Process plants, gas rooms and pilot laboratories often have valves and tees with 30 mm compression ports, but run their instrument and sampling lines in 20 mm stainless tube. Fitters need a straight reducing connector that takes the tube into the port. It must be fitted on site with open spanners, without hot work, and come apart for cleaning. It hangs from the port without a bracket.

The line carries water, ethanol or dry gas. Parts are steam sterilised at 121 °C and washed in mains water containing some chloride.

We are a general fittings maker. We have lathes, machining centres, presses and a weld shop, and regular suppliers of castings, forgings, mouldings, seals, springs, heat treatment and coatings.

| Matter | Target or limit |
|---|---|
| Volume | 2,000 a year |
| Port | For 30 mm tube; male thread 1 5/8-20 UN, right hand; seat 40° included; tube stop 38 mm from the back of the tightened nut |
| Tube | 20 mm outside, wall 2 to 2.5 mm, hardness up to 200 HV |
| Working pressure | 200 bar |
| Safety | No burst or tube release at three times working pressure |
| Temperature in service | −50 to 230 °C |
| Clear passage | At least 15 mm |
| Overall length | At most 85 mm |
| Mass | At most 580 g |
| Tightening torque on site | At most 300 N m at either joint |
| Remakes of the tube joint | At least 3 |
| Works cost | At most €60 each, with at most €8,000 of special tooling |

## Design

**A tube end that isn't a tube**

The brief asks for 200 bar, so the three-times case is 600 bar. On the 30 mm side the pressure pushes the connector out of its port with 20 × π/4 × 30² = 14.1 kN, or 42.4 kN at 600 bar. The 20 mm tube is pushed out with 6.3 and 18.8 kN.

The obvious layout is a reducing union with a short piece of 30 mm tube between it and the port. It is too long. The tube piece needs 38 mm in the valve and another 38 mm in the union, and the small end adds over 20 mm, so it passes 85 mm before there is any wall between the sockets. I therefore let one end of the body be the tube: a machined 30 mm stub that enters the port directly, with a hexagon behind it and a socket for the small tube. The whole comes to 76.5 mm.

Welding a stub to a socket would save chips, but the heat softens hard-drawn bar, and I need its yield of 515 MPa. The body stays in one piece. I choose 316 because the wash water carries chloride.

The stub's bore is a balance of mass and strength. Carrying a 16.5 mm passage to the tip would add about 9,400 mm³, or 75 g, and put the connector near 653 g. Opening the stub to 24 mm for 38.5 mm of its length brings the whole to about 578 g. A 30° step leads down to the 16.5 mm passage, which still leaves a 1.85 mm shoulder to stop the tube.

**Sealing and holding are two jobs**

Rubber seals would struggle to cover both −50 and 230 °C, so the seals are metal on metal. A single cutting ring would have to seal, grip and take the rubbing of the nut. I use two rings at each end. A front ferrule is closed by a cone and seals. A back ferrule grips, and keeps the nut's turning away from the seal.

At the large end, torque decides who closes the ferrules. I estimate 130 N m to close the 20 mm joint. A similar joint at 30 mm needs about 1.5³ times that, or 440 N m, which is over the limit. So we swage the large ferrules onto the stub in the works, and the fitter only has to seat them, with about half a turn.

The stub is as hard as a 316 ferrule, so a bite into it would be shallow. I cut a groove instead, 28 mm in diameter, with a square wall toward the tip and a ramp on the other side. The back ferrule's nose is bent down the ramp to the wall. The wall has π/4 × (30² − 28²) = 91 mm², which gives 466 MPa at 600 bar with no friction counted.

The groove leaves 2 mm of wall, the weakest section of the stub. Its stress at 600 bar is √3 × 60 × 28² / (28² − 24²) = 392 MPa. A 25 mm bore would bring it to 512 MPa, right at yield, so 24 mm stands.

The front ferrule's nose closes onto plain stub 11 mm from the tip, where nothing interrupts the seal. The large nut is now captive. It slides 4.4 mm between the back ferrule and the body's hexagon. That hexagon is 35 mm across flats, because a 32 mm one would leave the nut's chamfered bore barely 0.25 mm of face to rest on. With the nut up against its ferrule, the tip lies 38.1 mm from the nut's back, as the port wants. The nut is 50 mm across flats, with 4.4 mm of wall outside its thread.

**The joint the fitter makes**

The small nut has a 1 1/8-20 UN thread. Its pitch of 1.27 mm turns 1 1/4 turns into 1.59 mm of advance, so a miscount of an eighth of a turn costs only 0.16 mm. The lead angle is under 1°, so the nut stays where it is left. At 32 mm across flats it would have 1.7 mm of wall outside the thread, and might yield locally at full pull-up. A nut that gives way lets the tube fly out, so it is 36 mm, which makes the wall 3.7 mm for about 38 g.

The body's cone is 40° included and the front ferrule's 30°, so contact begins at the nose. At finger-tight there is 1.58 mm of cone ahead of that nose. I expect it to use 0.5 to 0.7 mm.

The small back ferrule has to dig into tube of up to 200 HV, and 316 is too close to that. A carburised skin on 316 would do it, but that is a special process to set up for 2,000 rings a year. 17-4PH, aged to 44 HRC, is about twice as hard as the tube and needs only a plain furnace. It sits behind the seal, so the sample never wets it. A tapered groove in its bore leaves a shank 0.64 mm thick that hinges, and 0.5 mm of plain bore ahead of the groove bites.

These two ferrules lie loose until a tube is fitted. The nut's pocket is 24.75 mm, which leaves 0.125 mm a side around the back ferrule and 0.225 mm around the front one, so the tube can't tip them as it goes in. The pocket also backs the front ferrule's rim as it swells.

For remakes, the body starts with a plain pilot 1.5 mm long. After the first pull-up, 1.3 mm of travel remains before the body's thread runs into the end of the nut's. Three remakes of a quarter turn use 0.95 mm. The hexagon is then still 2.5 mm away.

**Bar, lathe and one press stroke**

Forging dies would eat the tooling allowance and still leave every cone and thread to be machined. Everything is turned from bar. The body and nuts come from hexagon bar, so their flats need no milling.

The body takes two chuckings. The stub is first, with groove and tip cut together, since their spacing places the ferrules. The socket follows, with cone, bore and thread in one hold so that they run true. The bores widen toward each end, so tools reach them and the stub drains.

In the nuts, the thread runs out into a core bore. A relief groove would thin the wall. The threads are silvered against galling. The large ferrules get a PTFE coat, which helps them slide as they close. The small back ferrule isn't tumbled, so that its edge stays sharp.

We buy in only bar, coatings and heat treatment.

Assembly starts with the large nut over the stub, thread toward the tip, then the back ferrule and the front one. The stub is bottomed in a hardened port and the nut driven forward by hydraulics. One stroke closes both noses, and the port's stop and cone set their distance from the tip. Then the small front ferrule goes into the body's cone, the back ferrule on it, and the small nut on finger-tight.

**Against the brief**

- Volume: met; turning and one press fixture suit 2,000 a year.
- Port: met by size, with the 1 5/8-20 UN thread, 30 mm stub and 38.1 mm insertion.
- Tube: the size is met, with a 20.2 mm socket. The bite at 200 HV is to be tested.
- Working pressure: the stub sees 131 MPa under its groove at 200 bar. Leak-tightness is to be tested.
- Three times working pressure: missed, since the socket isn't proven. The stub and its groove stay below yield at 600 bar at room temperature. The steel is weaker at 230 °C, and losing a tenth of its yield would put the groove's wall over it. The hot case has to be worked out, then tested, and may need a deeper groove and a smaller bore. The grip on the tube is to be tested too, and no rating should be printed before a pull-out test. The socket's stress is still to be worked out.
- Temperature: to be tested. I expect the PTFE coat to set the upper limit, near 230 °C.
- Passage: met, 16.5 mm at the narrowest.
- Length: met, 76.5 mm.
- Mass: not shown. The parts as drawn weigh 570 g at 8.0 g/cm³, and true threads add about 8 g. That is 2 g under the limit, closer than my sum can tell. It has to be worked out exactly, and the large nut, nearly half of it, lightened if it is over.
- Torque: to be tested; I estimate 130 N m at the tube and 250 N m at the port.
- Remakes: the nut has the travel; sealing after three is to be tested.
- Cost: not costed. Bar stock, no forming dies and plain ageing serve it, but the €60 and the €8,000 of tooling have to be worked out.
- Fitting: met; 35, 36 and 50 mm open spanners do both joints without hot work. Its weight, under 6 N, bends the grooved stub by less than 0.5 MPa even at 76.5 mm, so it needs no bracket.
- Cleaning: chloride left by the wash can crack stressed 316 and 17-4PH in hot steam. We must ask the buyer for its level and test; cracks would mean another steel.

The socket may reach 500 MPa at full pull-up, close to its yield. Its stress has to be worked out with 600 bar on top, at 230 °C too; if it could burst, it needs a larger thread with more wall under it, which takes back some of the nut's. The nut's own stress isn't worked out yet and has to be, and the 578 g would need working out again. The model that follows doesn't have that larger thread, and it can't be released until the socket is proven. The small nut has no hard stop, so the fitter must count turns. A nut left short can lose its tube, so each connector needs a gap gauge that no longer fits between nut and hexagon after a full first pull-up. It isn't in the model yet; trial joints will set its thickness. Standing bleach and hydrochloric acid will pit the steel.

design.py (build123d, millimetres) builds the pieces and their assembly, and ends with product, the parts list, where each made piece names the folder of its shop programs. Its other words: bodies: what moves as one, the first standing still; joins: how the copies of a body hold; joints: a tree, each at 0 in the pose drawn; holds_by: the pair that keeps a setting, or hand, or load; lifted: off the floor for this move; stops: copies that meet at the end of a range; followers: pushed along until they touch; order: each copy with the way it comes from, and how far; show: about six seconds of the product at work; comes_out: pulls right out; yearly: how many are made in a year; spec: the ratings, loads, sizes and flows of such a product.

FILE: design.py
"""Twin-ferrule reducer: a socket for 20 mm tube, and a 30 mm stub with its nut and ferrules swaged on."""
from math import radians, sqrt, tan
from types import SimpleNamespace

from build123d import *


# The two ends. Each has a nut, a front ferrule that seals, and a back ferrule that grips.
LARGE = SimpleNamespace(
    tube=30,  # for a 30 mm twin-ferrule port, whose tube stop lies 38 from the nut's back once pulled up
    thread=1.625 * 25.4,  # 1 5/8-20 UN-2B, as on that port
    flats=50, corners=57, nut_len=33, collar=49.5, collar_len=3, edge=0.6,
    wall=8, thread_len=20.5, pocket=37.3,  # inside the nut
    rim=36.5, land=0.5,
    front_len=13.5, recess=2, recess_angle=45,  # front ferrule
    back_len=7.5, flange=36.5, flange_len=2.8, shank=34.5, back_land=1.1, nose_angle=35,  # back ferrule
)
SMALL = SimpleNamespace(
    tube=20,  # the socket takes 20 mm metric tube
    thread=1.125 * 25.4,  # 1 1/8-20 UN-2A and 2B
    flats=36, corners=41, nut_len=20.5, collar=35.5, collar_len=2.5, edge=0.5,  # 3.7 of wall outside the thread, against full pull-up
    wall=3, thread_len=10, pocket=24.75,  # inside the nut; the pocket keeps both loose ferrules in line for the tube
    rim=24.3, land=0.6,  # the rim swells until the pocket backs it, and the nose has cone ahead of it for the whole pull-up
    front_len=8.5, recess=1.6, recess_angle=30,  # front ferrule; its slim recess wedges the hard back nose into the tube
    back_len=4.2, flange=24.5, flange_len=1.9, shank=22, back_land=0.3, nose_angle=25,  # back ferrule
)
PITCH = 25.4 / 20
HEX_CHAMFER = 30

# Nuts
NUT_PLAY = 0.3  # bore over the tube
MOUTH = 0.2  # chamfer beyond the thread's root
THREAD_DEPTH, RUN_OUT = 0.62, 2  # the thread runs out in its core, since a relief would thin the wall
DRIVE_ANGLE = 15  # the shoulder pushes the back ferrule forward and inward

# Ferrules
FERRULE_ANGLE = 15  # a side
FLANGE_EDGE = 0.3  # leads a back ferrule into its nut's pocket, and clears the radius in that corner
FERRULE_PLAY = 0.15  # bore over the tube, as turned
SWAGE = 0.1  # each large ferrule's nose under the stub, once swaged
HINGE_D, HINGE_AT, BITE_LEN = 21.2, 1, 0.5  # groove in the small back ferrule, and the short bore ahead of it that bites
REAR_BORE, REAR_EDGE = 20.5, 0.25  # where the tube enters that ferrule

# Body, from the socket's mouth
SOCKET_LEN, HEX_LEN, STUB_LEN = 14, 8.5, 42.5
BODY_FLATS, BODY_CORNERS = 35, 40
PASSAGE = 16.5
STUB_BORE, STUB_DEPTH, STEP_ANGLE = 24, 38.5, 30
STUB_EDGE, BORE_EDGE = 0.5, 0.3
NOSE_BACK = 11  # from the stub's tip to the front ferrule
GROOVE_D, GROOVE_FLOOR, GROOVE_LEN = 28, 1.3, 4.5  # for the back ferrule's nose; its square wall bears 42 kN, three times the thrust
ROOT_R = 0.5  # at the stub's root
SOCKET, SOCKET_DEPTH = 20.2, 14.5  # for 20 mm tube, which goes 26 deep from the nut's back
SEAT_D, SEAT_ANGLE = 23.6, 20  # the cone that closes the front ferrule
THREAD_LEN, NECK, THREAD_LEAD = 10.5, 26.6, 1
PILOT_LEN = 1.5  # plain, so that the nut has thread left for remakes

# The small nut's angles, from finger-tight
RUN_OFF = 6 * 360  # back, until it leaves its thread
PULL_UP = 450  # on, with a tube in place: 1.59 mm, which swages both ferrules onto it
PULL_UP_NM, BAR_RATED = 130, 200


def rise(d0, d1, angle):
    """Height of a cone between two diameters; the angle is taken from the end face."""
    return (d1 - d0) / 2 * tan(radians(angle))


def run(d0, d1, angle):
    """Length of a cone between two diameters; the angle is taken from the axis."""
    return rise(d0, d1, 90 - angle)


def bore(end):
    """Of both ferrules, as turned."""
    return end.tube + FERRULE_PLAY


# Turned outlines, as lists of (diameter, z)
def drive(end, d, z=0):
    """A point of the cone on which a nut pushes its back ferrule."""
    return d, z + rise(end.tube, d, DRIVE_ANGLE)


def nut_outside(end):
    collar = [(end.collar - 2 * end.edge, 0), (end.collar, end.edge), (end.collar, end.collar_len)]
    corners = [(end.corners, end.collar_len + rise(end.collar, end.corners, HEX_CHAMFER)),
               (end.corners, end.nut_len - rise(end.flats, end.corners, HEX_CHAMFER))]
    return [*collar, *corners, (end.flats, end.nut_len)]


def nut_inside(end):
    hole, core, thread_end = end.tube + NUT_PLAY, end.thread - 2 * THREAD_DEPTH, end.nut_len - end.thread_len
    step = thread_end - RUN_OUT
    return [(end.thread + 2 * MOUTH, end.nut_len), (end.thread, end.nut_len - MOUTH), (end.thread, thread_end),
            (core, thread_end), (core, step), (end.pocket + 2 * end.edge, step), (end.pocket, step - end.edge),
            drive(end, end.pocket, end.wall), drive(end, hole, end.wall), (hole, end.edge), (hole + 2 * end.edge, 0)]


def front_outside(end):
    nose = bore(end) + 2 * end.land
    return [(nose, end.front_len), (end.rim, end.front_len - run(nose, end.rim, FERRULE_ANGLE)), (end.rim, 0)]


def front_inside(end):
    return [(bore(end), end.front_len), (bore(end), end.recess), (bore(end) + 2 * end.recess * tan(radians(end.recess_angle)), 0)]


def back_outside(end):
    nose, heel = bore(end) + 2 * end.back_land, drive(end, end.flange - 2 * FLANGE_EDGE)
    flange = [(end.shank, end.flange_len + rise(end.shank, end.flange, DRIVE_ANGLE)), (end.flange, end.flange_len),
              (end.flange, heel[1] + FLANGE_EDGE), heel]
    return [(nose, end.back_len), (end.shank, end.back_len - run(nose, end.shank, end.nose_angle)), *flange]


def swaged(outline, onto, start):
    """A large ferrule's outline with its nose closed onto a diameter. Behind start it stays as turned; each section keeps its area."""
    length, closing = outline[0][1], bore(LARGE) ** 2 - (onto - SWAGE) ** 2
    return [(sqrt(d ** 2 - closing * max(z - start, 0) / (length - start)), z) for d, z in outline]


def nested(end, back):
    """From a back ferrule's heel to the front ferrule, in whose recess its nose lies."""
    nose, length = back[0]
    return length + run(bore(end), nose, end.recess_angle) - end.recess


HINGE_BORE = [(bore(SMALL), SMALL.back_len), (bore(SMALL), SMALL.back_len - BITE_LEN), (HINGE_D, HINGE_AT),
              (REAR_BORE, HINGE_AT - rise(REAR_BORE, HINGE_D, 45)), (REAR_BORE, drive(SMALL, REAR_BORE + 2 * REAR_EDGE)[1] + REAR_EDGE),
              drive(SMALL, REAR_BORE + 2 * REAR_EDGE)]
BEND_AT = LARGE.back_len - GROOVE_LEN
PLAIN_BORE = [(bore(LARGE), LARGE.back_len), (bore(LARGE), BEND_AT), drive(LARGE, bore(LARGE))]
SWAGED_BACK = swaged(back_outside(LARGE), GROOVE_D, BEND_AT)

HEX_TOP = SOCKET_LEN + HEX_LEN
HEX_EDGE = rise(BODY_FLATS, BODY_CORNERS, HEX_CHAMFER)
BODY_LEN = HEX_TOP + STUB_LEN

# The small end stacks up finger-tight from the nut's back; the large nut lies on the body's hexagon.
SMALL_FRONT_Z = SMALL.wall + nested(SMALL, back_outside(SMALL))
BODY_Z = SMALL_FRONT_Z + SMALL.front_len - run(bore(SMALL) + 2 * SMALL.land, SEAT_D, SEAT_ANGLE)
LARGE_NUT_Z = BODY_Z + HEX_TOP
LARGE_FRONT_Z = BODY_Z + BODY_LEN - NOSE_BACK - LARGE.front_len
LARGE_BACK_Z = LARGE_FRONT_Z - nested(LARGE, SWAGED_BACK)
SLIDE = LARGE_BACK_Z - LARGE.wall - LARGE_NUT_Z

GROOVE_AT = LARGE_BACK_Z + LARGE.back_len - BODY_Z
GROOVE = [(LARGE.tube, GROOVE_AT), (GROOVE_D, GROOVE_AT), (GROOVE_D, GROOVE_AT - GROOVE_FLOOR), (LARGE.tube, GROOVE_AT - GROOVE_LEN)]
SOCKET_OUTSIDE = [(NECK, 0), (NECK, PILOT_LEN), (SMALL.thread, PILOT_LEN + THREAD_LEAD), (SMALL.thread, THREAD_LEN),
                  (NECK, THREAD_LEN + rise(NECK, SMALL.thread, 45)), (NECK, SOCKET_LEN),
                  (BODY_FLATS, SOCKET_LEN), (BODY_CORNERS, SOCKET_LEN + HEX_EDGE)]
STUB_OUTSIDE = [(LARGE.tube - 2 * STUB_EDGE, BODY_LEN), (LARGE.tube, BODY_LEN - STUB_EDGE), *GROOVE,
                (LARGE.tube, HEX_TOP), (BODY_FLATS, HEX_TOP), (BODY_CORNERS, HEX_TOP - HEX_EDGE)]
SOCKET_INSIDE = [(SEAT_D, 0), (SOCKET, run(SOCKET, SEAT_D, SEAT_ANGLE)), (SOCKET, SOCKET_DEPTH), (PASSAGE, SOCKET_DEPTH)]
STUB_INSIDE = [(STUB_BORE + 2 * BORE_EDGE, BODY_LEN), (STUB_BORE, BODY_LEN - BORE_EDGE), (STUB_BORE, BODY_LEN - STUB_DEPTH),
               (PASSAGE, BODY_LEN - STUB_DEPTH - rise(PASSAGE, STUB_BORE, STEP_ANGLE))]


def half_section(outline):
    with BuildSketch(Plane.XZ) as half:
        Polygon(*[(d / 2, z) for d, z in outline], align=None)
    return half.sketch


def nut(end):
    with BuildPart() as part:
        with BuildSketch():
            RegularPolygon(end.flats / 2, 6, major_radius=False)
        extrude(amount=end.nut_len)
        # Collar and chamfered corners
        revolve(half_section([(0, 0), *nut_outside(end), (0, end.nut_len)]), Axis.Z, mode=Mode.INTERSECT)
        # Thread, run-out, pocket, drive shoulder and bore
        revolve(half_section([(0, end.nut_len), *nut_inside(end), (0, 0)]), Axis.Z, mode=Mode.SUBTRACT)
    return part.part


def ferrule(outside, inside):
    with BuildPart() as part:
        revolve(half_section(outside + inside[::-1]), Axis.Z)
    return part.part


def make_body():
    with BuildPart() as body:
        with BuildSketch():
            RegularPolygon(BODY_FLATS / 2, 6, major_radius=False)
        extrude(amount=BODY_LEN)
        # Pilot, thread, neck, chamfered hexagon and grooved stub
        revolve(half_section([(0, 0), *SOCKET_OUTSIDE, *STUB_OUTSIDE[::-1], (0, BODY_LEN)]), Axis.Z, mode=Mode.INTERSECT)
        shoulder = body.faces().filter_by(Plane.XY).filter_by_position(Axis.Z, HEX_TOP - ROOT_R, HEX_TOP + ROOT_R)[0]
        fillet(shoulder.inner_wires()[0].edges(), ROOT_R)
        # Sealing cone, socket, tube stop, passage and the stub's bore
        revolve(half_section([(0, 0), *SOCKET_INSIDE, *STUB_INSIDE[::-1], (0, BODY_LEN)]), Axis.Z, mode=Mode.SUBTRACT)
    return body.part


def make_large_nut():
    return nut(LARGE)


def make_large_front_ferrule():
    # Its nose seals on the plain stub, in a dent of its own making that is drawn as their overlap
    return ferrule(swaged(front_outside(LARGE), LARGE.tube, LARGE.recess), swaged(front_inside(LARGE), LARGE.tube, LARGE.recess))


def make_large_back_ferrule():
    return ferrule(SWAGED_BACK, swaged(PLAIN_BORE, GROOVE_D, BEND_AT))


def make_small_nut():
    return nut(SMALL)


def make_small_front_ferrule():
    return ferrule(front_outside(SMALL), front_inside(SMALL))


def make_small_back_ferrule():
    return ferrule(back_outside(SMALL), HINGE_BORE)


if __name__ == "__main__":
    assembly = Compound(children=[
        Location((0, 0, BODY_Z)) * make_body(),  # Body-1
        Location((0, 0, LARGE_NUT_Z)) * make_large_nut(),  # Large nut-1
        Location((0, 0, LARGE_BACK_Z)) * make_large_back_ferrule(),  # Large back ferrule-1
        Location((0, 0, LARGE_FRONT_Z)) * make_large_front_ferrule(),  # Large front ferrule-1
        Location((0, 0, SMALL_FRONT_Z)) * make_small_front_ferrule(),  # Small front ferrule-1
        Location((0, 0, SMALL.wall)) * make_small_back_ferrule(),  # Small back ferrule-1
        Location((0, 0, 0)) * make_small_nut(),  # Small nut-1
    ])

UP, DOWN = [0, 0, 1], [0, 0, -1]
# The 316 is hard-drawn, with a yield of 515 MPa or more. The nuts are silvered inside, and bare outside.
BRIGHT = {"material": "stainless steel 316", "finish": "stainless steel"}
SWAGED = BRIGHT | {"finish": "#4a3c30 paint", "set": True}
# The small ferrules lie loose in their nut and follow it. They can also turn
FOLLOWS = {"type": "slide", "on": "body", "axis": UP, "range": [-RUN_OFF / 360 * PITCH, PULL_UP / 360 * PITCH], "comes_out": True, "lifted": True}
BY_BODY = {"grip": "Body-1", "at": [0, -BODY_FLATS / 2, LARGE_NUT_Z - HEX_LEN / 2], "source": "worked"}
BY_LARGE_NUT = {"grip": "Large nut-1", "at": [0, -LARGE.flats / 2, LARGE_NUT_Z + LARGE.nut_len / 2], "source": "worked"}
BY_SMALL_NUT = {"grip": "Small nut-1", "at": [0, -SMALL.flats / 2, SMALL.nut_len - 4], "hold": "Body-1", "source": "worked"}
GRAMS, WEIGHT, NUT_WEIGHT = 559, 5.5, 2.5  # of the whole; in N, of the whole and of the large nut
STACK = [["Small nut-1", "Body-1"], ["Small nut-1", "Small back ferrule-1"], ["Small front ferrule-1", "Body-1"]]


def thread(end, male, start, stop):
    return [{"male": male, "d": end.thread, "pitch": PITCH, "from": [0, 0, start], "to": [0, 0, stop]}]


product = {
    "name": "Twin-ferrule reducer, 20 mm tube to 30 mm stub",
    "yearly": 2000,
    "pieces": {
        "Body": {"folder": "body", **BRIGHT, "threads": thread(SMALL, True, PILOT_LEN, THREAD_LEN)},
        "Large nut": {"folder": "large_nut", **BRIGHT, "threads": thread(LARGE, False, LARGE.nut_len, LARGE.nut_len - LARGE.thread_len)},
        "Large back ferrule": {"folder": "large_back_ferrule", **SWAGED},
        "Large front ferrule": {"folder": "large_front_ferrule", **SWAGED},
        "Small nut": {"folder": "small_nut", **BRIGHT, "threads": thread(SMALL, False, SMALL.nut_len, SMALL.nut_len - SMALL.thread_len)},
        "Small back ferrule": {"folder": "small_back_ferrule", **BRIGHT, "material": "stainless steel 17-4PH"},
        "Small front ferrule": {"folder": "small_front_ferrule", **BRIGHT},
    },
    "bodies": {
        "body": ["Body-1", "Large back ferrule-1", "Large front ferrule-1"],
        "large nut": ["Large nut-1"],
        "small nut": ["Small nut-1"],
        "back ferrule": ["Small back ferrule-1"],
        "front ferrule": ["Small front ferrule-1"],
    },
    # Swaged in one stroke by their own nut, in a hardened port whose tube stop and cone place them from the stub's tip.
    # The cone closes the front nose, and the front ferrule's recess the back one. They may still turn on the stub
    "joins": [["Large back ferrule-1", "Body-1", "crimp"], ["Large front ferrule-1", "Body-1", "crimp"]],
    "joints": [
        {"name": "stub_nut", "type": "turn-slide", "on": "body", "moves": "large nut", "at": [0, 0, LARGE_NUT_Z], "axis": UP,
         "range": [0, SLIDE], "holds_by": "hand"},
        # At 0, finger-tight, nut, ferrules and cone all touch. Past it the ferrules yield for good, but are drawn rigid
        {"name": "socket_nut", "type": "screw", "on": "body", "moves": "small nut", "at": [0, 0, BODY_Z], "axis": UP, "pitch": PITCH,
         "range": [-RUN_OFF, PULL_UP], "holds_by": ["Small front ferrule-1", "Body-1"], "comes_out": True, "lifted": True},
        {"name": "back", "moves": "back ferrule", "at": [0, 0, SMALL.wall], **FOLLOWS},
        {"name": "front", "moves": "front ferrule", "at": [0, 0, SMALL_FRONT_Z], **FOLLOWS},
    ],
    "followers": [
        {"joint": "back", "between": ["Small back ferrule-1", "Small nut-1"], "toward": -1},
        {"joint": "front", "between": ["Small front ferrule-1", "Small back ferrule-1"], "toward": -1},
    ],
    "stops": [
        {"joint": "stub_nut.slide", "at": 0, "between": ["Large nut-1", "Body-1"]},
        {"joint": "stub_nut.slide", "at": SLIDE, "between": ["Large nut-1", "Large back ferrule-1"]},
    ],
    "order": [
        {"put": ["Body-1"]},
        {"put": ["Large nut-1"], "from": UP, "travel": 45},
        {"put": ["Large back ferrule-1"], "from": UP, "travel": 32},
        {"put": ["Large front ferrule-1"], "from": UP, "travel": 26},
        {"put": ["Small front ferrule-1"], "from": DOWN, "travel": 10},
        {"put": ["Small back ferrule-1"], "from": DOWN, "travel": 10},
        {"put": ["Small nut-1"], "from": DOWN, "travel": 20},
    ],
    "show": [
        {"move": {"stub_nut.slide": SLIDE}, "seconds": 1},
        {"move": {"stub_nut.turn": 360}, "seconds": 1.2},
        {"move": {"stub_nut.slide": 0}, "seconds": 0.8},
        {"move": {"socket_nut": -RUN_OFF}, "seconds": 1.5},
        {"move": {"socket_nut": 0}, "seconds": 1.5},
    ],
    "spec": {
        "size": [LARGE.corners, LARGE.flats, round(BODY_Z + BODY_LEN)], "grams": GRAMS, "bar": BAR_RATED, "range_c": [-50, 230],
        "wetted": ["Body-1", "Large front ferrule-1", "Small front ferrule-1"],
        "meets": ["water", "ethanol", "autoclave"],
        "mates": [["Large nut-1", "1-5/8-20 UN"]],
        "flows": [{"of": "water", "bar": BAR_RATED, "in": [0, 0, BODY_Z + BODY_LEN - 2], "out": [0, 0, BODY_Z + 2], "bore": 15}],
        "loads": [{"in": "Body-1", "bar": BAR_RATED}, {"joint": "socket_nut", "newton_metres": PULL_UP_NM}],
        "acts": [
            # The nut rises alone until it meets its back ferrule
            {"act": "lift", "mate": "bench", **BY_LARGE_NUT, "by": ["weight"],
             "curve": [[0, 0], [0.2, NUT_WEIGHT], [SLIDE, NUT_WEIGHT], [SLIDE + 0.2, WEIGHT], [50, WEIGHT]]},
            {"act": "slide the stub nut up to its ferrules", "joint": "stub_nut.slide", "from": 0, "to": SLIDE, **BY_LARGE_NUT, "hold": "Body-1",
             "by": [["Large nut-1", "Body-1"]], "curve": [[0, NUT_WEIGHT], [SLIDE, NUT_WEIGHT]]},
            {"act": "push the stub into its port", "mate": "30 mm twin-ferrule port", **BY_BODY,
             "by": ["stub in the port, until the port's thread meets the nut"], "curve": [[0, 0], [3, 3], [9, 3], [STUB_LEN - LARGE.nut_len, 20]]},
            {"act": "spin the stub nut", "joint": "stub_nut.turn", "from": 0, "to": 360, **BY_LARGE_NUT, "hold": "Body-1",
             "by": [["Large nut-1", "Body-1"]], "curve": [[0, 12], [10, 10], [360, 10]]},
            {"act": "tighten the stub nut by spanner", "mate": "30 mm twin-ferrule port", **BY_LARGE_NUT,
             "by": ["ferrules in the port's cone", "thread friction"], "curve": [[0, 300], [90, 100000], [180, 250000]], "source": "estimated"},
            {"act": "take the socket nut off", "joint": "socket_nut", "from": 0, "to": -RUN_OFF, **BY_SMALL_NUT,
             "by": STACK, "curve": [[0, 150], [-15, 10], [-RUN_OFF, 10]]},
            {"act": "fitting nut", "joint": "socket_nut", "from": -RUN_OFF, "to": 0, **BY_SMALL_NUT,
             "by": STACK, "curve": [[-RUN_OFF, 10], [-15, 10], [0, 300]]},
            # One hand holds the body and the other pushes the tube, which is not drawn
            {"act": "push the tube in", "mate": "20 mm tube", **BY_BODY,
             "by": ["tube in the ferrules and socket, then on its stop"], "curve": [[0, 0], [3, 2], [25, 3], [26, 20]]},
            {"act": "pull the socket nut up by spanner", "joint": "socket_nut", "from": 0, "to": PULL_UP, **BY_SMALL_NUT,
             "by": ["swaging of the ferrules and tube"], "curve": [[0, 300], [90, 18000], [180, 35000], [270, 65000], [PULL_UP, 1000 * PULL_UP_NM]]},
        ],
    },
}
